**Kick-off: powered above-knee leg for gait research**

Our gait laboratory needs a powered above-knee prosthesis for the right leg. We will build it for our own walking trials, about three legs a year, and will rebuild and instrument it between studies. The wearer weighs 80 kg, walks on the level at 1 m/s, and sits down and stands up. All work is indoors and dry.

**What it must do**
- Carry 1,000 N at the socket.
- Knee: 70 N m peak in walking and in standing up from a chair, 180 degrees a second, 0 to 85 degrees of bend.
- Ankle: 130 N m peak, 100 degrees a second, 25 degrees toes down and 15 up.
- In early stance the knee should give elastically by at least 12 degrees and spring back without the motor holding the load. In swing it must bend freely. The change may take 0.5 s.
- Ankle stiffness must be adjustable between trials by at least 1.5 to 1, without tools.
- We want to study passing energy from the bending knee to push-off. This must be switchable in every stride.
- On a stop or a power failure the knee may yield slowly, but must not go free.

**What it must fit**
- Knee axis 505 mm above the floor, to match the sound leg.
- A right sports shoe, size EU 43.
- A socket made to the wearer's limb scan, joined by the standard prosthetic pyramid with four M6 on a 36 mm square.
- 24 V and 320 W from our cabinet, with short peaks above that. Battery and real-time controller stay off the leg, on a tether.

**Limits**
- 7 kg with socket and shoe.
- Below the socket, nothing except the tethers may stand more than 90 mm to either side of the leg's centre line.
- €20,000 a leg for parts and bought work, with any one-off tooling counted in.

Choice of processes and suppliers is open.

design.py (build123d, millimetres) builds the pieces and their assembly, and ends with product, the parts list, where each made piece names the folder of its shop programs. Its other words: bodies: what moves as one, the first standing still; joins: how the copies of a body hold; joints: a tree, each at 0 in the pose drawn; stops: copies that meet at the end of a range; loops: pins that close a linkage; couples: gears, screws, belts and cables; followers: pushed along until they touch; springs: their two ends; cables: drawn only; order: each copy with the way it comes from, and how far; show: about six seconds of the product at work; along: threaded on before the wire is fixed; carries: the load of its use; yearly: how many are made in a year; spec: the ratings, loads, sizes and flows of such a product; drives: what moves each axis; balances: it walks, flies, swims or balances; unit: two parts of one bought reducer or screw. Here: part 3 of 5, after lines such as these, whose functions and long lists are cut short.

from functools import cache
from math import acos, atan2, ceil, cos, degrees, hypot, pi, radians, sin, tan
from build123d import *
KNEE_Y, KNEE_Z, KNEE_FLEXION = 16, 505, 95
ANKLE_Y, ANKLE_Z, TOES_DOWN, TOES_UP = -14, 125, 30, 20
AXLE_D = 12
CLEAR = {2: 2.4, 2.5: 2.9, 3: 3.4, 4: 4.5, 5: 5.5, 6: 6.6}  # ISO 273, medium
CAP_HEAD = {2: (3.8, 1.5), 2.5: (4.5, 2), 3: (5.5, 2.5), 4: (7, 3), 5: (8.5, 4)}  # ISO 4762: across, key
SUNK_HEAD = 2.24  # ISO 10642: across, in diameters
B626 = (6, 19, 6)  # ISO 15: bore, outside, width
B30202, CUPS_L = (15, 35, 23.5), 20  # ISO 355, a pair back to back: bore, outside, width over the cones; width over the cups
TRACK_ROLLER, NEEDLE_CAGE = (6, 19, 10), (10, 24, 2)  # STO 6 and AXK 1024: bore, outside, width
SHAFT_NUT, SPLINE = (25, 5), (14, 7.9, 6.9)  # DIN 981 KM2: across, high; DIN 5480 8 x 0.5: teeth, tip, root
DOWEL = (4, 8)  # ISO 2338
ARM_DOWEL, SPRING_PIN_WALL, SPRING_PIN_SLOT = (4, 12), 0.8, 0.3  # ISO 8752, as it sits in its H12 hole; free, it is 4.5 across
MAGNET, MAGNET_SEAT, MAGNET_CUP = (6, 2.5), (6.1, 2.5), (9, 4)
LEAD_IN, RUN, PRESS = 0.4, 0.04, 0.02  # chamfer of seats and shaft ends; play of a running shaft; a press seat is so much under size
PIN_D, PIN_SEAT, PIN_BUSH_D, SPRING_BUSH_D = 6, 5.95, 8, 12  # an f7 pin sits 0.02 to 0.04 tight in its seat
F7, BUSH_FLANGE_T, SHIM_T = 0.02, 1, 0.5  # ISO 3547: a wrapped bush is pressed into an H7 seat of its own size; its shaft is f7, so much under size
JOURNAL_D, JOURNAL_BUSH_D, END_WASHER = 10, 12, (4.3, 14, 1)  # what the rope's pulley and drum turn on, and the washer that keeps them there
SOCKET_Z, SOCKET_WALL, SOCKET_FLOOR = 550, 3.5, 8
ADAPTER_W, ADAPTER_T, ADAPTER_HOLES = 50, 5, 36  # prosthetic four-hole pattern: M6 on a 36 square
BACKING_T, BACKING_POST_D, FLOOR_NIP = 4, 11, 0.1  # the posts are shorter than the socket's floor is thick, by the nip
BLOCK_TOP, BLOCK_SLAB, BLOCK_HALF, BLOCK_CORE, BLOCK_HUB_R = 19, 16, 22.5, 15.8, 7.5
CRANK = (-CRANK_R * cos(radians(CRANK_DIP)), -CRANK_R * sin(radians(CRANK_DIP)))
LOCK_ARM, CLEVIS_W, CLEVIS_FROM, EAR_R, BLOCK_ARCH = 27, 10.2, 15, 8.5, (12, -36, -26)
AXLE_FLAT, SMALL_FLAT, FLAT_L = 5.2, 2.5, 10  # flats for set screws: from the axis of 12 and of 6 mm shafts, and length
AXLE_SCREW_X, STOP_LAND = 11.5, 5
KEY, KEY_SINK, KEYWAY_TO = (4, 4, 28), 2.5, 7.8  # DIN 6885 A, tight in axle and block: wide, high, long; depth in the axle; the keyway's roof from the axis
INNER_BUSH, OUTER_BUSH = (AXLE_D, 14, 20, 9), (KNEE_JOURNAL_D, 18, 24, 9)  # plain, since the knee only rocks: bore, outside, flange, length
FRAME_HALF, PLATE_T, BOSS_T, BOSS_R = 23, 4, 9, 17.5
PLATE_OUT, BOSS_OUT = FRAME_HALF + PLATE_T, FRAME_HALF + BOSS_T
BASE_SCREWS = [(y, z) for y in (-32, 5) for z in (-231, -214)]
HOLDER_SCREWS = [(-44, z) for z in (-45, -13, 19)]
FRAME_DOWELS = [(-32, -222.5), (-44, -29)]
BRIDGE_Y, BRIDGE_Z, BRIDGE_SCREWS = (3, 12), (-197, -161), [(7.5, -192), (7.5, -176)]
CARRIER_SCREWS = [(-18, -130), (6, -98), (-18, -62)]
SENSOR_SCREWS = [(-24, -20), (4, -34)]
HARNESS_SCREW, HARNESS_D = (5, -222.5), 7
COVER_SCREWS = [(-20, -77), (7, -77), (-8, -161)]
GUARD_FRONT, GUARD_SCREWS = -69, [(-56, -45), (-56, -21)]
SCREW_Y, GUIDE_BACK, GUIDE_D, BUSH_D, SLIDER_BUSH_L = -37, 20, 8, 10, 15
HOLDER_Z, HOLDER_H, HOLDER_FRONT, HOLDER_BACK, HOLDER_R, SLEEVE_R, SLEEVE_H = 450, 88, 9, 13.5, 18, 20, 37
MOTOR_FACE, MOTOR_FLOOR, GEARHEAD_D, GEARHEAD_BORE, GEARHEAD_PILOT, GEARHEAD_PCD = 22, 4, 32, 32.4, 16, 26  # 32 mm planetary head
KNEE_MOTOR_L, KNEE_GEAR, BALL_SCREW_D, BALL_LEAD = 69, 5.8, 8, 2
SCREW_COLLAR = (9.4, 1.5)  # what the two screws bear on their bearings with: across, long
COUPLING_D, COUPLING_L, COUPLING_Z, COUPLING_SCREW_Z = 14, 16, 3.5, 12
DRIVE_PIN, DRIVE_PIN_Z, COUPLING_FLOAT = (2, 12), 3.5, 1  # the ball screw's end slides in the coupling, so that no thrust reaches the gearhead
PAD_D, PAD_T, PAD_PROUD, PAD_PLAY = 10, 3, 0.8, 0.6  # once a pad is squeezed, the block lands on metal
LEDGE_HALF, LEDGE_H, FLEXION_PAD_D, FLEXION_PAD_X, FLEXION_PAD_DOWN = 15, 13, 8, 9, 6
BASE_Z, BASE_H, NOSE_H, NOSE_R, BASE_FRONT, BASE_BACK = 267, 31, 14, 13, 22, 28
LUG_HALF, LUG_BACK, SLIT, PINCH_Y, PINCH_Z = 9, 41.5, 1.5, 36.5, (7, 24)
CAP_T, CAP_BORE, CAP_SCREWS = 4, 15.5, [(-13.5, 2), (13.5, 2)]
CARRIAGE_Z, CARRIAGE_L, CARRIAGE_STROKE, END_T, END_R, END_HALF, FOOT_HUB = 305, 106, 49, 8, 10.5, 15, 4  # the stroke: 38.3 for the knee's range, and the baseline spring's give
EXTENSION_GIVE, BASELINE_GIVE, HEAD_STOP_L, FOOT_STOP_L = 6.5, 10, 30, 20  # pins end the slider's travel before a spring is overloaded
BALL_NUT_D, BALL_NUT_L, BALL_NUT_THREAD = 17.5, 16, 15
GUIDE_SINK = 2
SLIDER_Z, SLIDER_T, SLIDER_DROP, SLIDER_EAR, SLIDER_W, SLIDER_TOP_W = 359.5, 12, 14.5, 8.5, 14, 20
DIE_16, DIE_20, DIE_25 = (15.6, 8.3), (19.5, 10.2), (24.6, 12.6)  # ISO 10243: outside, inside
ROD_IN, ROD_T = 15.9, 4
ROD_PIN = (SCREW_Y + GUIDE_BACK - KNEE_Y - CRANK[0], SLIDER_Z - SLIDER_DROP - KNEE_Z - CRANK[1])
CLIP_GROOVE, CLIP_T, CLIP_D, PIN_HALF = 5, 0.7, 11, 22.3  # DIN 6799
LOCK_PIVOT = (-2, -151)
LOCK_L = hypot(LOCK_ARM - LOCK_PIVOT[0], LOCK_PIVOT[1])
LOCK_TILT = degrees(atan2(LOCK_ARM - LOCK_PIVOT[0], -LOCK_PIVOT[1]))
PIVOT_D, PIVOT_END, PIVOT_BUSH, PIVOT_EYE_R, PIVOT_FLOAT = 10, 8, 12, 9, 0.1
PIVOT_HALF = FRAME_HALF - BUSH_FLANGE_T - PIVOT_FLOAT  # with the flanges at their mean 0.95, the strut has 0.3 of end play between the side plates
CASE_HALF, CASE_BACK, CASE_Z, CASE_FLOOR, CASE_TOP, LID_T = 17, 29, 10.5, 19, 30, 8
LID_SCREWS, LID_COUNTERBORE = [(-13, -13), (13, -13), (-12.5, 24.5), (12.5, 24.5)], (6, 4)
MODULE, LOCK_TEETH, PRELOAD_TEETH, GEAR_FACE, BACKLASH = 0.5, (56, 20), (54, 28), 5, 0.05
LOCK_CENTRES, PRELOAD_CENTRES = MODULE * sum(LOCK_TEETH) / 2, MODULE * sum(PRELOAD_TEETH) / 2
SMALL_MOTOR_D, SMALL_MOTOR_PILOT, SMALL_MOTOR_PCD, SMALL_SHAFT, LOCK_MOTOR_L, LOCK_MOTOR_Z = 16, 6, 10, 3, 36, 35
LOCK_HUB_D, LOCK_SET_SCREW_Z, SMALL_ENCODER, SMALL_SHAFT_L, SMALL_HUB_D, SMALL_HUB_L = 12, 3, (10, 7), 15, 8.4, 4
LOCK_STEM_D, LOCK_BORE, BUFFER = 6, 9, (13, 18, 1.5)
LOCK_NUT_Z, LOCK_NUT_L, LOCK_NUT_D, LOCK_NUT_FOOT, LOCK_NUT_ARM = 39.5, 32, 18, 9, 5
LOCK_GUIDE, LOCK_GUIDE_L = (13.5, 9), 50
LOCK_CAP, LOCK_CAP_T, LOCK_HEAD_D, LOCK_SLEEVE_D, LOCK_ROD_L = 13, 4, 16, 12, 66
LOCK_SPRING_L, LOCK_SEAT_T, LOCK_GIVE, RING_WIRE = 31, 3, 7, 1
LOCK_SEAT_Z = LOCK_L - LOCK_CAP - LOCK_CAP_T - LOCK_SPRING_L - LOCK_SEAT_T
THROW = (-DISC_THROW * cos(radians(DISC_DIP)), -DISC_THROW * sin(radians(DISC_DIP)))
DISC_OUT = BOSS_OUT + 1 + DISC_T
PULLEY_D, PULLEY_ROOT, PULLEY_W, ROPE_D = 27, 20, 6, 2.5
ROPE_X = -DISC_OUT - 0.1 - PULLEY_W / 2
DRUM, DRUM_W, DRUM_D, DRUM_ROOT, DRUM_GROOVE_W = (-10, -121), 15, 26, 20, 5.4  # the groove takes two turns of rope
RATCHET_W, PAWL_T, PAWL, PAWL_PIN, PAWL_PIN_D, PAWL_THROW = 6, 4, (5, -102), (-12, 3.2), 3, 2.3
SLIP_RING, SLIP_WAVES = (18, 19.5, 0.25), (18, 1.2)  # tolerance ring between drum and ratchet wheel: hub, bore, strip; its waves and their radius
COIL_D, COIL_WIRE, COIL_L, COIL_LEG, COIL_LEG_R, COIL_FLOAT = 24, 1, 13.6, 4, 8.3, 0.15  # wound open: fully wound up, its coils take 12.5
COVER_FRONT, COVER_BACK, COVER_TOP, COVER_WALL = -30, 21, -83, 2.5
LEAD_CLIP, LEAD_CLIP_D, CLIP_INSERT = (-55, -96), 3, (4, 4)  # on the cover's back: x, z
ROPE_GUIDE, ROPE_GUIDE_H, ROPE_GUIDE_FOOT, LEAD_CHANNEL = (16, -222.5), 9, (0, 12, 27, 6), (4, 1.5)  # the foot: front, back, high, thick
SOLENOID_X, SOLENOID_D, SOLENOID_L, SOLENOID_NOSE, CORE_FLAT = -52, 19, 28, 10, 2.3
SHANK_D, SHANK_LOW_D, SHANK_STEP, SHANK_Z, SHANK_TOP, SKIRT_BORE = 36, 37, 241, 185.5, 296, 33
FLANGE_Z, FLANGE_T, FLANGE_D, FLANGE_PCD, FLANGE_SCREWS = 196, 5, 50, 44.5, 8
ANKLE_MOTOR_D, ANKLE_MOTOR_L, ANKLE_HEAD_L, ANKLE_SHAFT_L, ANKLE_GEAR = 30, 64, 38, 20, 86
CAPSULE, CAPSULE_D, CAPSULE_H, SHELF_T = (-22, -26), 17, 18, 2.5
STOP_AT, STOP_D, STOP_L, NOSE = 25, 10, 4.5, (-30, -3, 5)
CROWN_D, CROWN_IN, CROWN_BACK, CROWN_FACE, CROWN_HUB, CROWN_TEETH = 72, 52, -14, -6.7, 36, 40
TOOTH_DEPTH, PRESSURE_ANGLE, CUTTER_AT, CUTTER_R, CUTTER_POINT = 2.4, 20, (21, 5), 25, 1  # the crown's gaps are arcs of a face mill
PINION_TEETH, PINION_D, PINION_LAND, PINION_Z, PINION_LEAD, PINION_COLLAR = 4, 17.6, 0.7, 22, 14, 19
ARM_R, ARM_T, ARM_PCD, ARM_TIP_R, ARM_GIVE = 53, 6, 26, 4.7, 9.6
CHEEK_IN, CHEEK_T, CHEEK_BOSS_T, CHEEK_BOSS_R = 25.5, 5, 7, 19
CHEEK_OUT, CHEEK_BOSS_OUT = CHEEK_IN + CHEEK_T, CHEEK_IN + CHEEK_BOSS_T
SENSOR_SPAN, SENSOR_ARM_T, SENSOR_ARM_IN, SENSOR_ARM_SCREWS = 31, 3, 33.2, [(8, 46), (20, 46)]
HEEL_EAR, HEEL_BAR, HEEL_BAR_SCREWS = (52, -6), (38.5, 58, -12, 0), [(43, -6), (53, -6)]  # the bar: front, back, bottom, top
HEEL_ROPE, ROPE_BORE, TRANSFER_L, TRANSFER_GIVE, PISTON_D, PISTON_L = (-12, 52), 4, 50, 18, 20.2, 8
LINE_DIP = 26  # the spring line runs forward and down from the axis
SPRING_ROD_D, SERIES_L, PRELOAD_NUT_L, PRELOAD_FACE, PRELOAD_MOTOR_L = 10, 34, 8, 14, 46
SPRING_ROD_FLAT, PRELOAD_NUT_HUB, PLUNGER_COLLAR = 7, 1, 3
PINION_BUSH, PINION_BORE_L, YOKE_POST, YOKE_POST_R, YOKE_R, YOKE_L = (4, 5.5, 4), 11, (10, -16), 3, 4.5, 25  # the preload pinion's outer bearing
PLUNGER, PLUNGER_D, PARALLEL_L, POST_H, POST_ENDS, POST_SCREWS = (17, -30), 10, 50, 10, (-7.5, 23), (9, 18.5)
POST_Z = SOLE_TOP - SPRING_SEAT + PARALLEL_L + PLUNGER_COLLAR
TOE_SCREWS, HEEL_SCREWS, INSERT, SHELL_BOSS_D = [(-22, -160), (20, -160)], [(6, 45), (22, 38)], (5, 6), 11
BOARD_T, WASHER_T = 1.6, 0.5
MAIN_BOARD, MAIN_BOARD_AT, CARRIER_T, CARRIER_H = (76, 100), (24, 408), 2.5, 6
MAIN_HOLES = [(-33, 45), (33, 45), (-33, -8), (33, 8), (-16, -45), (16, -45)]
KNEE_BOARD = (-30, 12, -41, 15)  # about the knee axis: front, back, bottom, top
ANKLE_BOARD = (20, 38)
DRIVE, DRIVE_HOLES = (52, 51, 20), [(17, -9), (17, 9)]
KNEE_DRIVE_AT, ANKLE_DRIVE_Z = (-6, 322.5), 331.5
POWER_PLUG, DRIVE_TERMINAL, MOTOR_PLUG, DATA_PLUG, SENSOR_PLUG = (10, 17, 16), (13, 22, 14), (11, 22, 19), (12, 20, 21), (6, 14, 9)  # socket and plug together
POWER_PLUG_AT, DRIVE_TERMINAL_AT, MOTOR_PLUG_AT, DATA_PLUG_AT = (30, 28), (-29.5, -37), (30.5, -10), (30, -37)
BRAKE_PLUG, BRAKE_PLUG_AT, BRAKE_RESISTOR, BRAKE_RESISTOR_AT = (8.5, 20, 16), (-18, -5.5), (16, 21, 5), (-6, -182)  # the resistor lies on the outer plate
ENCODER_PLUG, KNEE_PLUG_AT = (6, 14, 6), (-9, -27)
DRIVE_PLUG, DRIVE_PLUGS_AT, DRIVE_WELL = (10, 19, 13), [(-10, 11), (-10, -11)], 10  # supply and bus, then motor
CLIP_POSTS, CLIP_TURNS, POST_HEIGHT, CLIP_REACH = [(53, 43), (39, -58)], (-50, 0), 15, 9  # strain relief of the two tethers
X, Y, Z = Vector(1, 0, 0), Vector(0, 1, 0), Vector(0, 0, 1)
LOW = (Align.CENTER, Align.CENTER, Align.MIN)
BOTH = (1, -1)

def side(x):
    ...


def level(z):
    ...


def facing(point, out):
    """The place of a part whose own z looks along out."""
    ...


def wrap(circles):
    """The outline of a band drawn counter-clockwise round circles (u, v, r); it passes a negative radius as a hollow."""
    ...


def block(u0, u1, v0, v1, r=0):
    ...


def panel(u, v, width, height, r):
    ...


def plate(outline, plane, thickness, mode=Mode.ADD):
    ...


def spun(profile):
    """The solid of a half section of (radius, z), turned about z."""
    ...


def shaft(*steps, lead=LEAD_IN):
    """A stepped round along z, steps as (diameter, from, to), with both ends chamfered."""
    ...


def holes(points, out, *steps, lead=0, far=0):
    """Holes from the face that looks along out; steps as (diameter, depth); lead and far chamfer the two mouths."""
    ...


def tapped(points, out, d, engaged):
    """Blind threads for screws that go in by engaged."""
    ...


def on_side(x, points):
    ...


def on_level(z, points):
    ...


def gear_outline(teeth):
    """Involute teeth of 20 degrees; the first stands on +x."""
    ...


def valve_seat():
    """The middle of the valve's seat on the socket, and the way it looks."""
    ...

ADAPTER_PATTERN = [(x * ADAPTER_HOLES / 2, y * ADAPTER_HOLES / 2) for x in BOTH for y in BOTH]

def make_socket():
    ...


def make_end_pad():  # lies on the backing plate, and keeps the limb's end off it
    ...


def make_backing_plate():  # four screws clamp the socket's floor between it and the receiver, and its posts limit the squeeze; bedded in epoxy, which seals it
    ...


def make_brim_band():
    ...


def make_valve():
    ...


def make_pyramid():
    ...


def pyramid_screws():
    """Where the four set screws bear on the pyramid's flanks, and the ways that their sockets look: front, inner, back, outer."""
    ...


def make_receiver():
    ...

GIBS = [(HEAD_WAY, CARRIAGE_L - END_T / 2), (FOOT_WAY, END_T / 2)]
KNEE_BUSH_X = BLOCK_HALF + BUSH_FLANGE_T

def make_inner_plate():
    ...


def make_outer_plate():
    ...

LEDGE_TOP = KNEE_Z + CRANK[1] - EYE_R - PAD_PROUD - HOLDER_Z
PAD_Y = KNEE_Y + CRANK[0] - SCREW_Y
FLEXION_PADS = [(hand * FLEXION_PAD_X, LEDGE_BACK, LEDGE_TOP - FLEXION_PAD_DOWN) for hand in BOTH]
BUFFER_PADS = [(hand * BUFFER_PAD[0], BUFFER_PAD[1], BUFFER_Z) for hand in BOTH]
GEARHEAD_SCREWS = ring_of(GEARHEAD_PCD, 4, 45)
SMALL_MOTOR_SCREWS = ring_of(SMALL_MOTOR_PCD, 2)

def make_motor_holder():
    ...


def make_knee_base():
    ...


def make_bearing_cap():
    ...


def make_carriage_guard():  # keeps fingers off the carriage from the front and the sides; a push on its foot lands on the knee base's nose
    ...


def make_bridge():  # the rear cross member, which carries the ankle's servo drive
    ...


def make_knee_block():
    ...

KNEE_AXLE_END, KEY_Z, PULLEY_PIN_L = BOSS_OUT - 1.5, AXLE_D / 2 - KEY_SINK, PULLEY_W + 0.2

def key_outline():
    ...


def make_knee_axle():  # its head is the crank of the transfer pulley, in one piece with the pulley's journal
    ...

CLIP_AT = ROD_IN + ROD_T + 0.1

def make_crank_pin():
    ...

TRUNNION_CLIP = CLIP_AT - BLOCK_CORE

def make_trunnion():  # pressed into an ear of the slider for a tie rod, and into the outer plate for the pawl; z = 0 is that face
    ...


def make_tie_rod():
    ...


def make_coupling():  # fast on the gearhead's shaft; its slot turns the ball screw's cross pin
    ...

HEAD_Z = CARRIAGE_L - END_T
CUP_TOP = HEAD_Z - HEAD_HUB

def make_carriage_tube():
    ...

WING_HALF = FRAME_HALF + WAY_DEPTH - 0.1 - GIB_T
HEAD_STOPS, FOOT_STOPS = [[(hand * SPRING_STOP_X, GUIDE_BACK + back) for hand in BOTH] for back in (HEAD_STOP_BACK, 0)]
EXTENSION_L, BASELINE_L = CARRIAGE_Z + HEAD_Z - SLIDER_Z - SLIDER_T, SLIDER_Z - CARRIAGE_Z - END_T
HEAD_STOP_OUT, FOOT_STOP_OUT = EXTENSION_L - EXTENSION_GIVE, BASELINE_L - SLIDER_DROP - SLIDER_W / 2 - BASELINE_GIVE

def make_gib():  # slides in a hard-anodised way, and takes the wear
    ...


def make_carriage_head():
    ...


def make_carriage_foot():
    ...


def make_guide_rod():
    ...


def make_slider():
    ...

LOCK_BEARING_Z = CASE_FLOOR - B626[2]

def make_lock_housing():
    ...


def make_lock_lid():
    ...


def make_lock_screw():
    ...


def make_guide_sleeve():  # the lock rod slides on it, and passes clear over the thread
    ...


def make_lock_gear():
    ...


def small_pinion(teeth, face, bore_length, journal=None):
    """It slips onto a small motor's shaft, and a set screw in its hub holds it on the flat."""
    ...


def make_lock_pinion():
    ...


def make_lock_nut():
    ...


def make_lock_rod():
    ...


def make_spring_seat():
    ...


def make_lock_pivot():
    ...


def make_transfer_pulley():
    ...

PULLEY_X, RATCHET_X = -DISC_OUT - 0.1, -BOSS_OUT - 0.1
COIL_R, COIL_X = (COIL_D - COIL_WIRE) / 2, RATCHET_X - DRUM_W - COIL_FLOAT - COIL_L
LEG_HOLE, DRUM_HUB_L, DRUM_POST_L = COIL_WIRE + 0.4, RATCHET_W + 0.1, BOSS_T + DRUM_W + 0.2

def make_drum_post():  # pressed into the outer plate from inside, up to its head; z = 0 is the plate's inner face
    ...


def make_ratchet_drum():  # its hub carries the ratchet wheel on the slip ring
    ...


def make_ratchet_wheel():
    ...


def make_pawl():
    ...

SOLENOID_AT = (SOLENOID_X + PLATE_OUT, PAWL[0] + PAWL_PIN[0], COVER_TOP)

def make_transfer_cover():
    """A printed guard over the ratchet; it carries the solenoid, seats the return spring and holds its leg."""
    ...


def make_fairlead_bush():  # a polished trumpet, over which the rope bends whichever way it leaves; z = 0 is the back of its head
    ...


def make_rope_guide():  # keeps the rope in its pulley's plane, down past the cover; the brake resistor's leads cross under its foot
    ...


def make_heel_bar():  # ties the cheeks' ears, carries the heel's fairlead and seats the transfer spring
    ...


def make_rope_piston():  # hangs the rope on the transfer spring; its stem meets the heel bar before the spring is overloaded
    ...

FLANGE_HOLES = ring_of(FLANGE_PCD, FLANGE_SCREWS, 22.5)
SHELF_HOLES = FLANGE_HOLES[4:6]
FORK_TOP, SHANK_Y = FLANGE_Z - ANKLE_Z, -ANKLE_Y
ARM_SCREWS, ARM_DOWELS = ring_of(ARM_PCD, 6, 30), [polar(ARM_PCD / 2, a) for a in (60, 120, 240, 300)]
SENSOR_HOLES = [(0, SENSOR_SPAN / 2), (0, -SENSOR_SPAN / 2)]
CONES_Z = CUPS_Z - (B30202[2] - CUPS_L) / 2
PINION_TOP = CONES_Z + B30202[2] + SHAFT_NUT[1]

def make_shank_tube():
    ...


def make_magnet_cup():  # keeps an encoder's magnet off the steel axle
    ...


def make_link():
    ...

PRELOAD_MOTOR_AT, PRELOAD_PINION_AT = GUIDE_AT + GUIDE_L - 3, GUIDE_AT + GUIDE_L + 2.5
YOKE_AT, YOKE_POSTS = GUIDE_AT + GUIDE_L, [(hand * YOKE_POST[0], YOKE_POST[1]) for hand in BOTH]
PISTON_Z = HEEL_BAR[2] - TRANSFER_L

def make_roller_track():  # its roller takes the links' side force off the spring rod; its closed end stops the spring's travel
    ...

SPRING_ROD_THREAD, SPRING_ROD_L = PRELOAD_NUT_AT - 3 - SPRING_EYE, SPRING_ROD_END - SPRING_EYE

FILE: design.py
def make_spring_rod():  # its thread runs out on the stem with no groove, since the thrust washers ride there
    d = SPRING_ROD_D - F7
    with BuildPart() as part:
        add(spun([(0, 0), (d / 2, 0), (d / 2, SPRING_ROD_THREAD), (SPRING_ROD_D / 2, SPRING_ROD_THREAD),
                  (SPRING_ROD_D / 2, SPRING_ROD_L - 0.7), (SPRING_ROD_D / 2 - 0.7, SPRING_ROD_L), (0, SPRING_ROD_L)]))
        tapped([(0, 0, SPRING_ROD_L)], Z, 5, 7)
        Sphere(d / 2, arc_size2=0, align=(Align.CENTER, Align.CENTER, Align.MAX))
        for hand in BOTH:
            plate(block(-d, d, -d, SPRING_ROD_FLAT), side(hand * ARM_T / 2), hand * 3, Mode.SUBTRACT)
        holes([(d, 0, 0)], X, (PIN_SEAT, 2 * d))
    return part.part


def make_preload_nut():
    with BuildPart() as part:
        shaft((NEEDLE_CAGE[1], 0, 2), lead=0.2)
        plate(gear_outline(PRELOAD_TEETH[0]), level(PRELOAD_NUT_HUB), PRELOAD_NUT_L - PRELOAD_NUT_HUB)
        holes([(0, 0, 0)], -Z, (SPRING_ROD_D, PRELOAD_NUT_L))
    return part.part


def make_preload_pinion():  # long, since the nut slides along it; its far end runs in the yoke
    return small_pinion(PRELOAD_TEETH[1], PRELOAD_FACE, PINION_BORE_L, (PINION_BUSH[0], PINION_BUSH[2] + 0.5))


def make_pinion_yoke():  # carries the preload pinion's far end, on which it finds its place before its screws are drawn
    right, left = [(*post, YOKE_POST_R) for post in YOKE_POSTS]
    with BuildPart() as part:
        plate(wrap([(0, -PRELOAD_CENTRES, YOKE_R), right, (0, 0, -MODULE * PRELOAD_TEETH[0] / 2 - 1.5), left]), level(YOKE_L), -PINION_BUSH[2])
        with Locations(*YOKE_POSTS):
            Cylinder(YOKE_POST_R, YOKE_L, align=LOW)
        holes([(0, -PRELOAD_CENTRES, YOKE_L - PINION_BUSH[2])], -Z, PINION_BUSH[1:], lead=0.3)
        holes(on_level(YOKE_L, YOKE_POSTS), Z, (CLEAR[3], YOKE_L))
    return part.part


def make_plunger_post():
    width = CHEEK_IN - PLUNGER[0]
    with BuildPart() as part:
        plate(block(-width, width, *POST_ENDS, 1), level(0), POST_H)
        holes([(0, 0, POST_H)], Z, (PLUNGER_D, POST_H), lead=0.3, far=0.3)
        tapped([(width, y, POST_H / 2) for y in POST_SCREWS], X, 4, 7)
    return part.part


def make_plunger():
    with BuildPart() as part:
        shaft((8, -28, -PLUNGER_COLLAR), (16, -PLUNGER_COLLAR, 0), (PLUNGER_D - RUN, 0, NOSE[1] - NOSE[2] - POST_Z))
    return part.part


# ---------------------------------------------------------------- boards
def make_board_carrier():
    frame = [(y + KNEE_Y - MAIN_BOARD_AT[0], z + KNEE_Z - MAIN_BOARD_AT[1]) for y, z in CARRIER_SCREWS]
    with BuildPart() as part:
        u, v = MAIN_BOARD[0] / 2 - 5, MAIN_BOARD[1] / 2 - 5
        plate(wrap([(-u, -v, 5), (u - 8, -v - 11, -6), (*CLIP_POSTS[1], 5), (u + 11, 6 - v, -6), (u + 11, v - 16, -6), (*CLIP_POSTS[0], 5), (u, v, 5),
                    (-u, v, 5)]), level(0), CARRIER_T)
        plate(panel(21, 0, 14, MAIN_BOARD[1] - 40, 5), level(0), CARRIER_T, Mode.SUBTRACT)
        with Locations(*on_level(0, MAIN_HOLES)):
            Cylinder(3.5, CARRIER_H, align=LOW)
        with Locations(*on_level(0, CLIP_POSTS)):
            Cylinder(4.5, POST_HEIGHT, align=LOW)
        holes(on_level(CARRIER_H, MAIN_HOLES), Z, (3, CARRIER_H))
        tapped(on_level(POST_HEIGHT, CLIP_POSTS), Z, 3, 4.5)
        holes(on_level(CARRIER_T, frame), Z, (CLEAR[3], CARRIER_T))
        holes([(LOCK_PIVOT[0] + KNEE_Y - MAIN_BOARD_AT[0], LOCK_PIVOT[1] + KNEE_Z - MAIN_BOARD_AT[1], 0)], -Z, (10.5, 3))
    return part.part


def make_main_board():
    with BuildPart() as part:
        plate(panel(0, 0, *MAIN_BOARD, 3), level(0), BOARD_T)
        holes(on_level(BOARD_T, MAIN_HOLES), Z, (3.2, BOARD_T))
        holes([(POWER_PLUG_AT[0], POWER_PLUG_AT[1] + k * 3.6, BOARD_T) for k in BOTH], Z, (4.5, BOARD_T))  # XT60 pins
        holes([(BRAKE_PLUG_AT[0] + k * 3.96, BRAKE_PLUG_AT[1], BOARD_T) for k in range(-2, 3)], Z, (1.7, BOARD_T))  # JST VH pins
    return part.part


def make_knee_encoder_board():
    with BuildPart() as part:
        plate(block(*KNEE_BOARD, 4), level(0), BOARD_T)
        holes(on_level(BOARD_T, SENSOR_SCREWS), Z, (2.7, BOARD_T))
    return part.part


def make_ankle_encoder_board():
    with BuildPart() as part:
        plate(panel(0, 0, *ANKLE_BOARD, ANKLE_BOARD[0] / 2 - 1), level(0), BOARD_T)
        holes(on_level(BOARD_T, SENSOR_HOLES), Z, (2.7, BOARD_T))
    return part.part


# ---------------------------------------------------------------- bought parts
def key_socket(top, across, depth):
    with BuildSketch(level(top), mode=Mode.PRIVATE) as hexagon:
        RegularPolygon(across / 2, 6, major_radius=False)
    extrude(hexagon.sketch, amount=-depth, mode=Mode.SUBTRACT)


@cache
def make_cap_screw(d, length):
    across, key = CAP_HEAD[d]
    with BuildPart() as part:
        shaft((d, -length, 0), (across, 0, d), lead=0.1 * d)
        key_socket(d, key, 0.55 * d)
    return part.part


@cache
def make_sunk_screw(d, length):
    head = SUNK_HEAD * d / 2
    with BuildPart() as part:
        add(spun([(0, -length), (0.4 * d, -length), (d / 2, 0.1 * d - length), (d / 2, d / 2 - head), (head, 0), (0, 0)]))
        key_socket(0, 0.62 * d, 0.44 * d)
    return part.part


@cache
def make_button_screw(d, length):
    with BuildPart() as part:
        add(spun([(0, -length), (0.38 * d, -length), (d / 2, 0.12 * d - length), (d / 2, 0), (0.95 * d, 0), (0.95 * d, 0.08 * d), (0.75 * d, 0.34 * d),
                  (0.4 * d, 0.55 * d), (0, 0.55 * d)]))
        key_socket(0.55 * d, 0.6 * d, 0.33 * d)
    return part.part


@cache
def make_set_screw(d, length):
    with BuildPart() as part:
        add(spun([(0, -length), (0.39 * d, -length), (d / 2, 0.11 * d - length), (d / 2, 0), (0, 0)]))
        key_socket(0, d / 2, 0.39 * length)
    return part.part


@cache
def make_nut(d, across, high, collar=0):
    with BuildPart() as part:
        with BuildSketch():
            RegularPolygon(across / 2, 6, major_radius=False)
        extrude(amount=high)
        add(spun([(0, 0), (across / 2, 0), (0.6 * across, 0.08 * across), (0.6 * across, high - 0.08 * across), (across / 2, high), (0, high)]), mode=Mode.INTERSECT)
        if collar:
            shaft((0.92 * across, 1, high + collar), lead=0.6)
        Cylinder(d / 2, high + collar, align=LOW, mode=Mode.SUBTRACT)
    return part.part


@cache
def make_dowel(d, length):
    with BuildPart() as part:
        shaft((d, 0, length), lead=0.1 * d)
    return part.part


@cache
def make_spring_pin(d, length):
    with BuildPart() as part:
        shaft((d, 0, length), lead=0.1 * d)
        holes([(0, 0, length)], Z, (d - 2 * SPRING_PIN_WALL, length))
        plate(block(0, d, -SPRING_PIN_SLOT / 2, SPRING_PIN_SLOT / 2), level(0), length, Mode.SUBTRACT)
    return part.part


@cache
def make_ring(bore, outside, length):
    with BuildPart() as part:
        Cylinder(outside / 2, length, align=LOW)
        Cylinder(bore / 2, length, align=LOW, mode=Mode.SUBTRACT)
    return part.part


def make_bush(bore, outside, length):
    return make_ring(bore + 0.03, outside + PRESS, length)


def make_inner_ring(bore, outside, width):
    return make_ring(bore, bore + 0.32 * (outside - bore), width)


def make_outer_ring(bore, outside, width):
    return make_ring(bore + 0.32 * (outside - bore) + 0.5, outside, width)


@cache
def make_flange_bush(bore, outside, flange, length):
    """z = 0 is the back of its flange."""
    with BuildPart() as part:
        shaft((outside + PRESS, BUSH_FLANGE_T - length, 0), (flange, 0, BUSH_FLANGE_T - 0.05), lead=0.2)
        holes([(0, 0, BUSH_FLANGE_T)], Z, (bore + 0.03, length))
    return part.part


def make_shaft_nut():
    across, high = SHAFT_NUT
    with BuildPart() as part:
        shaft((across, 0, high))
        holes([(0, 0, high)], Z, (B30202[0], high))
        with BuildSketch():
            with PolarLocations(across / 2, 4):
                Rectangle(4, 4)
        extrude(amount=high, mode=Mode.SUBTRACT)
    return part.part


def make_insert(d, across, length):
    with BuildPart() as part:
        shaft((across, -length, 0), lead=0.1)
        holes([(0, 0, 0)], Z, (d, length))
    return part.part


def make_key():
    with BuildPart() as part:
        plate(key_outline(), level(0), KEY[1])
    return part.part


def make_slip_ring():
    """A split band of spring steel with pressed waves, as it sits between hub and wheel."""
    (hub, bore, strip), (count, r) = SLIP_RING, SLIP_WAVES
    with BuildPart() as part:
        with BuildSketch():
            for less, mode in ((0, Mode.ADD), (strip, Mode.SUBTRACT)):
                Circle((hub - PRESS) / 2 + strip - less, mode=mode)
                with PolarLocations(bore / 2 + PRESS - r, count, 180 / count):
                    Circle(r - less, mode=mode)
            add(block(0, bore, -0.2, 0.2), mode=Mode.SUBTRACT)
        extrude(amount=-RATCHET_W)
    return part.part


def make_e_clip():
    with BuildPart() as part:
        add(make_ring(CLIP_GROOVE, CLIP_D, CLIP_T))
        plate(block(0, CLIP_D, -2.05, 2.05), level(0), CLIP_T, Mode.SUBTRACT)
    return part.part


def make_snap_ring():
    with BuildPart() as part:
        Torus(LOCK_SLEEVE_D / 2, RING_WIRE / 2, major_angle=340, align=None)
    return part.part


def make_magnet():
    with BuildPart() as part:
        shaft((MAGNET[0], 0, MAGNET[1]), lead=0.15)
    return part.part


@cache
def make_stop_pad(d):
    with BuildPart() as part:
        shaft((d, -PAD_T, 0), lead=0.3)
    return part.part


def make_die_spring(size, length, coils, wire):
    """A spring of flat wire with closed and ground ends, at its fitted length."""
    outside, inside = size
    mean, pitch = (outside + inside) / 4, (length - wire - 0.2) / coils
    with BuildPart() as part:
        path = Edge.make_helix(pitch, pitch * coils, mean, center=(0, 0, wire / 2 + 0.1))
        section = Plane(origin=(mean, 0, wire / 2 + 0.1), x_dir=X, z_dir=-Y) * panel(0, 0, (outside - inside) / 2 - 0.2, wire, 0)
        sweep(section, path, is_frenet=True)
        with Locations((0, 0, 0), (0, 0, length - 0.7 * wire)):
            add(make_ring(inside, outside, 0.7 * wire))
    return part.part


def make_return_spring():
    """One leg is bent inward and then into the drum; the other stands through the cover."""
    wire = COIL_WIRE / 2 - 0.02
    with BuildPart() as part:
        add(make_ring(COIL_D - 2 * COIL_WIRE, COIL_D, COIL_L))
        with Locations((0, wire - COIL_LEG_R + 0.1, COIL_L - COIL_WIRE / 2)):
            Cylinder(wire, COIL_R - COIL_LEG_R + wire, align=LOW, rotation=(90, 0, 0))
        with Locations((0, -COIL_LEG_R, COIL_L - COIL_WIRE / 2)):
            Cylinder(wire - 0.02, COIL_LEG + COIL_WIRE / 2, align=LOW)
        with Locations((0, COIL_R, -COIL_LEG - 1)):
            Cylinder(wire, COIL_LEG + 1.5, align=LOW)
    return part.part


def make_gearmotor(head_d, head_l, motor_d, length, pilot, shaft_d, screws, thread, hood=False, encoder=None):
    """Its mounting face lies on z = 0, and its shaft points to -z."""
    with BuildPart() as part:
        shaft((pilot, -2, 0), (head_d, 0, head_l), (motor_d, head_l, length), lead=0.5)
        holes([(0, 0, -2)], -Z, (shaft_d + 0.1, 8))
        holes(on_level(0, screws), -Z, (thread, 2 * thread))
        if hood:
            plate(block(-5, 5, 3, 12, 1), level(length), 6)
        if encoder:
            shaft((encoder[0], length - 1, length + encoder[1]))
    return part.part


def make_motor_shaft(d, length):
    with BuildPart() as part:
        shaft((d, -length, 6), lead=0.1 * d)
        plate(block(-d, 0.5 - d / 2, -d, d), level(-length), length - 3, Mode.SUBTRACT)
    return part.part


def spline_outline(play=0):
    teeth, tip, root = SPLINE
    with BuildSketch(mode=Mode.PRIVATE) as sketch:
        Polygon(*[polar(d / 2 + play, 360 * (k + share) / teeth) for k in range(teeth) for d, share in ((root, -0.4), (tip, -0.1), (tip, 0.1), (root, 0.4))], align=None)
    return sketch.sketch


def make_splined_shaft():
    with BuildPart() as part:
        shaft((8, -4, 6))
        plate(spline_outline(), level(-3), 3 - ANKLE_SHAFT_L)
    return part.part

BALL_SCREW_L = HOLDER_Z + COUPLING_Z - COUPLING_FLOAT - BASE_Z


def make_ball_screw():
    journal, collar = 2 * B626[2], 2 * B626[2] + SCREW_COLLAR[1]
    with BuildPart() as part:
        shaft((B626[0], -8, journal), (SCREW_COLLAR[0], journal, collar), (BALL_SCREW_D, collar, BALL_SCREW_L), (6, BALL_SCREW_L, BALL_SCREW_L + COUPLING_L / 2))
        holes([(BALL_SCREW_D / 2, 0, BALL_SCREW_L + COUPLING_FLOAT + DRIVE_PIN_Z)], X, (DRIVE_PIN[0] - PRESS, BALL_SCREW_D))
    return part.part


def make_ball_nut():
    with BuildPart() as part:
        shaft((BALL_NUT_D, -BALL_NUT_L, 0), (BALL_NUT_THREAD, 0, END_T - 0.5))
        holes([(0, 0, END_T)], Z, (BALL_SCREW_D + 0.06, END_T + BALL_NUT_L))
    return part.part


def make_crown():
    hub, web, root = -ARM_T / 2, CROWN_BACK + 4, CROWN_FACE - TOOTH_DEPTH
    flare = (TOOTH_DEPTH + 0.5) * tan(radians(PRESSURE_ANGLE))
    with BuildPart(mode=Mode.PRIVATE) as gap:
        with BuildSketch(Plane.XZ.rotated((0, 0, 85))):
            Polygon((CUTTER_R - CUTTER_POINT / 2, root), (CUTTER_R + CUTTER_POINT / 2, root), (CUTTER_R + CUTTER_POINT / 2 + flare, CROWN_FACE + 0.5),
                    (CUTTER_R - CUTTER_POINT / 2 - flare, CROWN_FACE + 0.5), align=None)
        revolve(axis=Axis.Z, revolution_arc=45)
    with BuildPart() as part:
        add(spun([(AXLE_D / 2, CROWN_BACK), (CROWN_D / 2, CROWN_BACK), (CROWN_D / 2, CROWN_FACE), (CROWN_IN / 2, CROWN_FACE), (CROWN_IN / 2, web),
                  (CROWN_HUB / 2, web), (CROWN_HUB / 2, hub), (AXLE_D / 2, hub)]))
        with PolarLocations(0, CROWN_TEETH, -LINE_DIP):
            with Locations(CUTTER_AT):
                add(gap.part, mode=Mode.SUBTRACT)
        holes(on_level(hub, ARM_SCREWS), Z, (4, hub - CROWN_BACK))
        holes(on_level(hub, ARM_DOWELS), Z, (ARM_DOWEL[0], hub - CROWN_BACK))  # through, so that the pins can be driven out
    return part.part


def make_hypoid_pinion():
    """It stands on the tube's axis, with z = 0 level with the ankle's; its teeth make one left-hand turn."""
    flank = [PINION_D / 2 - k * TOOTH_DEPTH / 2 for k in (2, 1, 0)]
    half = lambda r: 360 * (PINION_LAND / 2 + (PINION_D / 2 - r) * tan(radians(PRESSURE_ANGLE))) / PINION_LEAD
    root, tip, collar = flank[0], flank[-1], CONES_Z - SHIM_T
    with BuildSketch(level(PINION_Z), mode=Mode.PRIVATE) as teeth:
        with BuildLine():
            for k in range(PINION_TEETH):
                at, onward = 360 * k / PINION_TEETH, 360 * (k + 1) / PINION_TEETH
                ThreePointArc(*[polar(r, at - half(r)) for r in flank])
                RadiusArc(polar(tip, at - half(tip)), polar(tip, at + half(tip)), -tip)
                ThreePointArc(*[polar(r, at + half(r)) for r in flank[::-1]])
                RadiusArc(polar(root, at + half(root)), polar(root, onward - half(root)), -root)
        make_face()
    with BuildPart() as part:
        add(Solid.extrude_linear_with_rotation(teeth.sketch.face(), (0, 0, PINION_Z), Z * PINION_LEAD, -360))
        shaft((PINION_COLLAR, PINION_Z + PINION_LEAD, collar), (B30202[0], collar, PINION_TOP), lead=0.2)
        plate(spline_outline(0.02), level(PINION_TOP), FORK_TOP - ANKLE_SHAFT_L - 1 - PINION_TOP, Mode.SUBTRACT)
    return part.part


def make_solenoid():
    with BuildSketch(mode=Mode.PRIVATE) as bore:
        Circle(3.05)
        add(block(-4, CORE_FLAT + 0.05, -4, 4), mode=Mode.INTERSECT)
    with BuildPart() as part:
        shaft((SOLENOID_NOSE, -7.5, 0), (SOLENOID_D, 0, SOLENOID_L), lead=0.6)
        plate(bore.sketch, level(-7.5), 25.5, Mode.SUBTRACT)
    return part.part


def make_solenoid_core():
    """z = 0 is the slot that takes the pawl's pin."""
    with BuildPart() as part:
        shaft((6, -3.2, COVER_TOP - PAWL[1] - PAWL_PIN[1] + 18))
        plate(block(CORE_FLAT, 4, -4, 4), level(-4), 40, Mode.SUBTRACT)
        plate(panel(-0.25, 0, 4, 3.05, 1.5), side(-4), 8, Mode.SUBTRACT)
        holes([(CORE_FLAT, 0, 0)], X, (3, 1), lead=0.6)
    return part.part


def make_brake_resistor():
    """A TO-247 case: its screw stands on the origin, and its leads point to -y."""
    wide, long, thick = BRAKE_RESISTOR
    with BuildPart() as part:
        plate(block(-wide / 2, wide / 2, 6 - long, 6, 0.5), level(0), thick)
        for hand in BOTH:
            plate(panel(hand * 5, 4 - long, 1.6, 5, 0), level(2), 0.8)
        holes([(0, 0, thick)], Z, (3.6, thick))
    return part.part


def make_capsule():
    with BuildPart() as part:
        Cylinder(CAPSULE_D / 2, CAPSULE_H, align=LOW)
        fillet(part.edges().group_by(Axis.Z)[-1], 3)
        holes([(0, 0, 0)], -Z, (3, 6))
    return part.part


def make_servo_drive():
    long, high, thick = DRIVE
    with BuildPart() as part:
        plate(panel(0, 0, long, high, 2), level(0), thick)
        plate(block(-17, -3, -23, 23, 1), level(thick), -5, Mode.SUBTRACT)
        for u, v in DRIVE_PLUGS_AT:
            plate(panel(u, v, DRIVE_PLUG[0] - 0.04, DRIVE_PLUG[1] - 0.04, 0.8), level(thick), -DRIVE_WELL, Mode.SUBTRACT)
        holes(on_level(thick, DRIVE_HOLES), Z, (6.4, thick - 4.5), (CLEAR[3], thick))
    return part.part


def make_cable_clip(d):
    """A P-clip: its screw stands on the origin, and the cable runs along y."""
    with BuildPart() as part:
        plate(wrap([(0, 0, 4), (-CLIP_REACH, 4, 0), (-CLIP_REACH, -4, 0)]), level(0), BOARD_T)
        with Locations((-CLIP_REACH, 0, d / 2 + 1)):
            Cylinder(d / 2 + 1.1, 8, rotation=(90, 0, 0))
            Cylinder(d / 2, 8, rotation=(90, 0, 0), mode=Mode.SUBTRACT)
        holes([(0, 0, BOARD_T)], Z, (CLEAR[3], BOARD_T))
    return part.part


def make_plug(width, length, high):
    """A keyed socket with its plug in it."""
    with BuildPart() as part:
        plate(panel(0, 0, width, length, 0.8), level(0), 0.55 * high)
        plate(panel(0, 0, width - 1.4, length - 1.4, 0.8), level(0), high)
        plate(panel(width / 2 - 0.8, 0, 1.6, length / 3, 0), level(0), 0.85 * high)
    return part.part


# ---------------------------------------------------------------- places
KNEE, ANKLE = Pos(0, KNEE_Y, KNEE_Z), Pos(0, ANKLE_Y, ANKLE_Z)
ADAPTER, SOCKET = KNEE * Pos(0, 0, BLOCK_TOP), Pos(0, KNEE_Y, SOCKET_Z)
HOLDER, BASE, CARRIAGE = Pos(0, SCREW_Y, HOLDER_Z), Pos(0, 0, BASE_Z), Pos(0, SCREW_Y, CARRIAGE_Z)
GUIDE_Y = SCREW_Y + GUIDE_BACK
SLIDER = Pos(0, GUIDE_Y, SLIDER_Z)
LOCK = KNEE * Pos(0, *LOCK_PIVOT) * Rot(-LOCK_TILT, 0, 0)
LINE = ANKLE * Rot(90 + LINE_DIP, 0, 0)
ARM = ANKLE * facing((0, 0, 0), X) * Rot(0, 0, LINE_DIP)
CARRIER = facing((PLATE_OUT, *MAIN_BOARD_AT), X)
BOARD = CARRIER * Pos(0, 0, CARRIER_H)
KNEE_SENSOR = KNEE * facing((BOSS_OUT + WASHER_T, 0, 0), X)
ANKLE_SENSORS = [ANKLE * facing((CHEEK_BOSS_OUT + WASHER_T, 0, 0), X), ANKLE * facing((-SENSOR_ARM_IN - SENSOR_ARM_T - WASHER_T, 0, 0), -X)]
DRIVES = [facing((PLATE_OUT, *KNEE_DRIVE_AT), X), Plane(origin=(0, KNEE_Y + BRIDGE_Y[1], ANKLE_DRIVE_Z), x_dir=-X, z_dir=Y).location]
CLIPS = [CARRIER * Pos(*p, POST_HEIGHT) * Rot(0, 0, turn) for p, turn in zip(CLIP_POSTS, CLIP_TURNS)]
HARNESS = KNEE * facing((PLATE_OUT, *HARNESS_SCREW), X) * Rot(0, 0, 180)
RESISTOR = KNEE * facing((-PLATE_OUT, *BRAKE_RESISTOR_AT), -X) * Rot(0, 0, 180)
FLIP = Rot(180, 0, 0)
COUPLING, DRUM_AT, COVER_CLIP = HOLDER * Pos(0, 0, COUPLING_Z), KNEE * facing((RATCHET_X, *DRUM), X), KNEE * facing((LEAD_CLIP[0], COVER_BACK, LEAD_CLIP[1]), Y) * Rot(0, 0, 180)
FAIRLEADS = [KNEE * Pos(ROPE_X, ROPE_GUIDE[0], ROPE_GUIDE[1] - ROPE_GUIDE_H / 2) * FLIP, ANKLE * Pos(*HEEL_ROPE, HEEL_BAR[3])]
LOCK_ROTOR, PRELOAD_ROTOR = LOCK * Pos(0, LOCK_CENTRES) * Rot(0, 0, 180 / LOCK_TEETH[1]), LINE * Pos(0, -PRELOAD_CENTRES)
LOCK_PINION_Z = CASE_TOP - 0.5 - GEAR_FACE - SMALL_HUB_L
PINION, PISTON = Pos(0, 0, ANKLE_Z), ANKLE * Pos(*HEEL_ROPE, PISTON_Z)
TRACKS = [LINE * Plane(origin=(hand * CHEEK_IN, 0, 0), x_dir=Z, z_dir=-X * hand).location for hand in BOTH]


def both_sides(origin, x, points):
    """Places that look outward on the inner side, then on the outer side."""
    return [origin * facing((hand * x, y, z), X * hand) for hand in BOTH for y, z in points]


def spread(origin, z, points, out=Z):
    return [origin * facing((x, y, z), out) for x, y in points]


if __name__ == "__main__":
    sensor_places = [*spread(KNEE_SENSOR, 0, SENSOR_SCREWS), *[p for board in ANKLE_SENSORS for p in spread(board, 0, SENSOR_HOLES)]]
    trunnions = [*both_sides(SLIDER, BLOCK_CORE, [(0, -SLIDER_DROP)]), KNEE * facing((-BOSS_OUT, *PAWL), -X)]
    journal_ends = [KNEE * facing((-DISC_OUT - PULLEY_PIN_L, *THROW), -X), KNEE * facing((-FRAME_HALF - DRUM_POST_L, *DRUM), -X)]
    tie_rod, link, trunnion, fairlead = make_tie_rod(), make_link(), make_trunnion(), make_fairlead_bush()
    ankle_board, magnet, servo_drive = make_ankle_encoder_board(), make_magnet(), make_servo_drive()
    e_clip, gib, magnet_cup, roller_track, insert = make_e_clip(), make_gib(), make_magnet_cup(), make_roller_track(), make_insert(4, *INSERT)
    lock_motor = make_gearmotor(SMALL_MOTOR_D, 30, SMALL_MOTOR_D - 0.4, LOCK_MOTOR_L, SMALL_MOTOR_PILOT, SMALL_SHAFT, SMALL_MOTOR_SCREWS, 2, encoder=SMALL_ENCODER)
    preload_motor = make_gearmotor(SMALL_MOTOR_D, 22, SMALL_MOTOR_D - 0.4, PRELOAD_MOTOR_L, SMALL_MOTOR_PILOT, SMALL_SHAFT, SMALL_MOTOR_SCREWS, 2, encoder=SMALL_ENCODER)
    ankle_motor = make_gearmotor(GEARHEAD_D, ANKLE_HEAD_L, ANKLE_MOTOR_D, ANKLE_HEAD_L + ANKLE_MOTOR_L, GEARHEAD_PILOT, 8, GEARHEAD_SCREWS, 3, True)
    sensor_plug, encoder_plug, drive_plug = make_plug(*SENSOR_PLUG), make_plug(*ENCODER_PLUG), make_plug(*DRIVE_PLUG)
    assembly = Compound(children=[
        SOCKET * make_socket(),  # Socket-1
        SOCKET * make_brim_band(),  # Brim band-1
        SOCKET * facing(*valve_seat()) * make_valve(),  # Socket valve-1
        SOCKET * make_backing_plate(),  # Backing plate-1
        *[p * make_sunk_screw(6, 18) for p in spread(SOCKET, SOCKET_FLOOR + BACKING_T, ADAPTER_PATTERN)],  # Socket screw
        SOCKET * make_end_pad(),  # End pad-1
        ADAPTER * make_receiver(),  # Pyramid receiver-1
        *[ADAPTER * facing(tip + out * 12, out) * make_set_screw(8, 12) for tip, out in pyramid_screws()],  # Alignment screw
        ADAPTER * make_pyramid(),  # Pyramid-1
        *[p * make_sunk_screw(6, 14) for p in spread(ADAPTER, ADAPTER_T, ADAPTER_PATTERN)],  # Pyramid screw
        KNEE * make_knee_block(),  # Knee block-1
        KNEE * facing((0, 0, 0), X) * make_knee_axle(),  # Knee axle-1
        KNEE * Pos(0, 0, KEY_Z) * Rot(0, 0, 90) * make_key(),  # Axle key-1
        *[KNEE * Pos(hand * AXLE_SCREW_X, 0, KEY_Z + KEY[1] + 10) * make_set_screw(5, 10) for hand in BOTH],  # Axle set screw
        KNEE * facing((KNEE_AXLE_END, 0, 0), X) * magnet_cup,  # Magnet cup-3
        KNEE * facing((KNEE_AXLE_END, 0, 0), -X) * magnet,  # Magnet-1
        KNEE * facing((KNEE_BUSH_X, 0, 0), -X) * make_flange_bush(*INNER_BUSH),  # Inner knee bush-1
        KNEE * facing((-KNEE_BUSH_X, 0, 0), X) * make_flange_bush(*OUTER_BUSH),  # Outer knee bush-1
        KNEE * facing((0, *CRANK), X) * make_crank_pin(),  # Crank pin-1
        *[p * e_clip for p in both_sides(KNEE, CLIP_AT, [CRANK])],  # Crank clip
        KNEE * facing((-15, LOCK_ARM, 0), X) * make_dowel(PIN_D - F7, 30),  # Lock pin-1

        KNEE * Pos(FRAME_HALF, 0, 0) * make_inner_plate(),  # Inner plate-1
        KNEE * Pos(-FRAME_HALF, 0, 0) * make_outer_plate(),  # Outer plate-1
        *[p * make_dowel(*DOWEL) for p in both_sides(KNEE, PLATE_OUT - DOWEL[1], FRAME_DOWELS)],  # Frame dowel
        *[p * make_cap_screw(4, 10) for p in both_sides(KNEE, PLATE_OUT, BASE_SCREWS)[:6]],  # Base screw
        *[p * make_cap_screw(3, 10) for p in both_sides(KNEE, PLATE_OUT, HOLDER_SCREWS)],  # Holder screw
        KNEE * Pos(0, BRIDGE_Y[0], BRIDGE_Z[0]) * make_bridge(),  # Bridge-1
        *[p * make_sunk_screw(3, 10) for p in both_sides(KNEE, PLATE_OUT, BRIDGE_SCREWS)],  # Bridge screw
        BASE * make_knee_base(),  # Knee base-1
        *[BASE * facing((LUG_HALF, PINCH_Y, z), X) * make_cap_screw(5, 18) for z in PINCH_Z],  # Pinch screw
        HOLDER * make_motor_holder(),  # Motor holder-1
        KNEE * make_carriage_guard(),  # Carriage guard-1
        *[p * make_button_screw(3, 6) for p in both_sides(KNEE, FRAME_HALF + COVER_WALL, GUARD_SCREWS)],  # Guard screw
        HOLDER * Pos(0, PAD_Y, LEDGE_TOP + PAD_PROUD - PAD_T) * FLIP * make_stop_pad(PAD_D),  # Stop pad-1
        *[HOLDER * facing((x, y + PAD_PROUD - PAD_T, z), -Y) * make_stop_pad(FLEXION_PAD_D) for x, y, z in FLEXION_PADS],  # Flexion pad
        *[HOLDER * Pos(x, y, z + PAD_T - PAD_PROUD) * make_stop_pad(FLEXION_PAD_D) for x, y, z in BUFFER_PADS],  # Carriage pad

        HOLDER * Pos(0, 0, MOTOR_FACE) * make_gearmotor(GEARHEAD_D, 27, GEARHEAD_D - 2, KNEE_MOTOR_L, GEARHEAD_PILOT, 6, GEARHEAD_SCREWS, 3),  # Knee motor-1
        HOLDER * Pos(0, 0, MOTOR_FACE) * make_motor_shaft(6, 10),  # Knee motor shaft-1
        *[p * make_cap_screw(3, 8) for p in spread(HOLDER, MOTOR_FACE - MOTOR_FLOOR, GEARHEAD_SCREWS, -Z)],  # Knee motor screw
        COUPLING * make_coupling(),  # Coupling-1
        COUPLING * facing((-6.5, 0, COUPLING_SCREW_Z), -X) * make_set_screw(4, 4),  # Coupling screw-1
        COUPLING * facing((-DRIVE_PIN[1] / 2, 0, DRIVE_PIN_Z), X) * make_dowel(*DRIVE_PIN),  # Drive pin-1
        BASE * Pos(0, SCREW_Y, 0) * make_ball_screw(),  # Ball screw-1
        *[BASE * Pos(0, SCREW_Y, k * B626[2]) * make_inner_ring(*B626) for k in (0, 1)],  # Thrust bearing inner
        *[BASE * Pos(0, SCREW_Y, k * B626[2]) * make_outer_ring(*B626) for k in (0, 1)],  # Thrust bearing outer
        BASE * Pos(0, SCREW_Y, 0) * FLIP * make_nut(6, 10, 5.2, 1.8),  # Thrust nut-1
        BASE * Pos(0, SCREW_Y, -CAP_T) * make_bearing_cap(),  # Bearing cap-1
        *[p * make_cap_screw(3, 10) for p in spread(BASE * Pos(0, SCREW_Y, 0), -CAP_T, CAP_SCREWS, -Z)],  # Cap screw
        CARRIAGE * Pos(0, 0, CUP_TOP) * make_ball_nut(),  # Ball nut-1
        CARRIAGE * Pos(0, 0, HEAD_Z) * make_carriage_head(),  # Carriage head-1
        CARRIAGE * make_carriage_tube(),  # Carriage tube-1
        CARRIAGE * make_carriage_foot(),  # Carriage foot-1
        *[p * Rot(0, 0, 0 if p.position.X > 0 else 180) * gib for p in both_sides(CARRIAGE, WING_HALF, GIBS)],  # Gib
        *[p * make_dowel(DOWEL[0], HEAD_STOP_L) for p in spread(CARRIAGE, HEAD_Z - HEAD_STOP_OUT, HEAD_STOPS)],  # Head stop pin
        *[p * make_dowel(DOWEL[0], FOOT_STOP_L) for p in spread(CARRIAGE, END_T + FOOT_STOP_OUT - FOOT_STOP_L, FOOT_STOPS)],  # Foot stop pin
        CARRIAGE * Pos(0, GUIDE_BACK, END_T - GUIDE_SINK) * make_guide_rod(),  # Guide rod-1
        *[CARRIAGE * facing((0, GUIDE_BACK, z), out) * make_sunk_screw(5, 12) for z, out in ((CARRIAGE_L, Z), (0, -Z))],  # Guide screw
        SLIDER * make_slider(),  # Slider-1
        SLIDER * make_bush(GUIDE_D, BUSH_D, SLIDER_BUSH_L),  # Slider bush-1
        SLIDER * Pos(0, 0, SLIDER_T) * make_die_spring(DIE_20, EXTENSION_L, 5, 3.6),  # Extension spring-1
        SLIDER * Pos(0, 0, -BASELINE_L) * make_die_spring(DIE_16, BASELINE_L, 11, 2),  # Baseline spring-1
        *[KNEE * Pos(x, *CRANK) * tie_rod for x in (ROD_IN, -ROD_IN - ROD_T)],  # Tie rod
        *[p * make_bush(PIN_D, PIN_BUSH_D, ROD_T) for p in both_sides(KNEE * Pos(0, *CRANK), ROD_IN, [(0, 0), ROD_PIN])],  # Rod bush
        *[p * trunnion for p in trunnions],  # Trunnion
        *[p * Pos(0, 0, TRUNNION_CLIP) * Rot(0, 0, turn) * e_clip for p, turn in zip(trunnions, (0, 0, 180))],  # Trunnion clip

        LOCK * make_lock_housing(),  # Lock housing-1
        *[p * make_flange_bush(PIVOT_D, PIVOT_BUSH, 17, 9) for p in both_sides(LOCK, PIVOT_HALF, [(0, 0)])],  # Pivot bush
        KNEE * facing((0, *LOCK_PIVOT), X) * make_lock_pivot(),  # Lock pivot-1
        *[p * make_button_screw(5, 10) for p in both_sides(KNEE, PLATE_OUT, [LOCK_PIVOT])],  # Pivot screw
        LOCK * Pos(0, 0, CASE_TOP) * make_lock_lid(),  # Lock lid-1
        *[p * make_cap_screw(3, 10) for p in spread(LOCK, CASE_TOP + LID_T - LID_COUNTERBORE[1], LID_SCREWS)],  # Lid screw
        LOCK * Pos(*LOCK_GUIDE, CASE_TOP) * make_dowel(DOWEL[0], LOCK_GUIDE_L),  # Nut guide-1
        *[LOCK * Pos(0, 0, z) * make_inner_ring(*B626) for z in (LOCK_BEARING_Z, CASE_TOP)],  # Lock bearing inner
        *[LOCK * Pos(0, 0, z) * make_outer_ring(*B626) for z in (LOCK_BEARING_Z, CASE_TOP)],  # Lock bearing outer
        LOCK * make_lock_screw(),  # Lock screw-1
        LOCK * make_guide_sleeve(),  # Guide sleeve-1
        LOCK * Pos(0, 0, CASE_TOP + LID_T) * make_ring(*BUFFER),  # Lock buffer-1
        LOCK * Pos(0, 0, CASE_FLOOR) * make_lock_gear(),  # Lock gear-1
        LOCK * facing((SMALL_FLAT + 3, 0, CASE_FLOOR + LOCK_SET_SCREW_Z), X) * make_set_screw(3, 3),  # Gear set screw-1
        LOCK_ROTOR * Pos(0, 0, LOCK_PINION_Z) * make_lock_pinion(),  # Lock pinion-1
        *[rotor * facing((-SMALL_SHAFT / 2 - 2.5, 0, z + SMALL_HUB_L / 2), -X) * make_set_screw(2.5, 3)
          for rotor, z in ((LOCK_ROTOR, LOCK_PINION_Z), (PRELOAD_ROTOR, PRELOAD_PINION_AT))],  # Pinion set screw
        LOCK * Pos(0, LOCK_CENTRES, LOCK_MOTOR_Z) * lock_motor,  # Lock motor-1
        LOCK_ROTOR * Pos(0, 0, LOCK_MOTOR_Z) * make_motor_shaft(SMALL_SHAFT, SMALL_SHAFT_L),  # Lock motor shaft-1
        *[p * make_cap_screw(2, 5) for p in spread(LOCK * Pos(0, LOCK_CENTRES, 0), CASE_TOP + 2.4, SMALL_MOTOR_SCREWS, -Z)],  # Lock motor screw
        LOCK * Pos(0, 0, LOCK_NUT_Z) * make_lock_nut(),  # Lock nut-1
        LOCK * Pos(0, 0, LOCK_L) * make_lock_rod(),  # Lock rod-1
        LOCK * facing((-5, 0, LOCK_L), X) * make_bush(PIN_D, PIN_BUSH_D, 10),  # Lock rod bush-1
        LOCK * Pos(0, 0, LOCK_SEAT_Z) * make_spring_seat(),  # Spring seat-1
        LOCK * Pos(0, 0, LOCK_SEAT_Z - RING_WIRE / 2) * make_snap_ring(),  # Snap ring-1
        LOCK * Pos(0, 0, LOCK_SEAT_Z + LOCK_SEAT_T) * make_die_spring(DIE_25, LOCK_SPRING_L, 4, 4),  # Stance spring-1

        KNEE * facing((PULLEY_X, *THROW), -X) * make_transfer_pulley(),  # Transfer pulley-1
        KNEE * facing((PULLEY_X, *THROW), -X) * make_bush(JOURNAL_D, JOURNAL_BUSH_D, PULLEY_W),  # Pulley bush-1
        KNEE * facing((-FRAME_HALF, *DRUM), -X) * make_drum_post(),  # Drum post-1
        DRUM_AT * make_ratchet_drum(),  # Ratchet drum-1
        DRUM_AT * FLIP * make_bush(JOURNAL_D, JOURNAL_BUSH_D, DRUM_W),  # Bush-1
        DRUM_AT * make_slip_ring(),  # Tolerance ring-1
        DRUM_AT * make_ratchet_wheel(),  # Ratchet wheel-1
        *[p * make_ring(*END_WASHER) for p in journal_ends],  # End washer
        journal_ends[0] * Pos(0, 0, END_WASHER[2]) * make_button_screw(4, 8),  # Pulley screw-1
        journal_ends[1] * Pos(0, 0, END_WASHER[2]) * make_button_screw(4, 8),  # Drum screw-1
        KNEE * facing((COIL_X, *DRUM), X) * make_return_spring(),  # Return spring-1
        KNEE * facing((RATCHET_X, *PAWL), X) * make_pawl(),  # Pawl-1
        KNEE * facing((RATCHET_X, PAWL[0] + PAWL_PIN[0], PAWL[1] + PAWL_PIN[1]), -X) * make_dowel(PAWL_PIN_D, 24),  # Pawl pin-1
        KNEE * Pos(-PLATE_OUT, 0, 0) * make_transfer_cover(),  # Transfer cover-1
        *[KNEE * facing(p, -X) * make_button_screw(3, 6) for p in on_side(-PLATE_OUT - 3, COVER_SCREWS)],  # Cover screw
        KNEE * Pos(SOLENOID_X, *SOLENOID_AT[1:]) * make_solenoid(),  # Solenoid-1
        KNEE * Pos(SOLENOID_X, SOLENOID_AT[1], PAWL[1] + PAWL_PIN[1]) * make_solenoid_core(),  # Solenoid core-1
        KNEE * Pos(SOLENOID_X, SOLENOID_AT[1], COVER_TOP - COVER_WALL - 5) * Rot(0, 0, 90) * make_nut(SOLENOID_NOSE, 16, 5),  # Solenoid nut-1
        COVER_CLIP * make_insert(3, *CLIP_INSERT),  # Cover insert-1
        COVER_CLIP * make_cable_clip(LEAD_CLIP_D),  # Lead clip-1
        COVER_CLIP * Pos(0, 0, BOARD_T) * make_button_screw(3, 5),  # Lead clip screw-1
        KNEE * Pos(-PLATE_OUT, 0, ROPE_GUIDE[1]) * make_rope_guide(),  # Rope guide-1

        *[KNEE * facing(p, -X) * make_cap_screw(4, 16) for p in on_side(-PLATE_OUT - ROPE_GUIDE_FOOT[3], BASE_SCREWS[2:])],  # Rope guide screw
        *[p * fairlead for p in FAIRLEADS],  # Fairlead bush
        ANKLE * make_heel_bar(),  # Heel bar-1
        *[p * make_sunk_screw(4, 10) for p in both_sides(ANKLE, CHEEK_OUT, HEEL_BAR_SCREWS)],  # Heel screw
        PISTON * make_rope_piston(),  # Rope piston-1
        PISTON * make_die_spring(DIE_20, TRANSFER_L, 9, 2.6),  # Transfer spring-1

        Pos(0, 0, SHANK_Z) * make_shank_tube(),  # Shank tube-1
        Pos(0, 0, FLANGE_Z) * ankle_motor,  # Ankle motor-1
        Pos(0, 0, FLANGE_Z) * make_splined_shaft(),  # Ankle motor shaft-1
        *[p * make_sunk_screw(3, 8) for p in spread(Pos(), FLANGE_Z - MOTOR_FLOOR, GEARHEAD_SCREWS, -Z)],  # Ankle motor screw
        *[p * make_cap_screw(3, 12) for p in spread(Pos(), FLANGE_Z + FLANGE_T, [h for h in FLANGE_HOLES if h not in SHELF_HOLES])],  # Flange screw
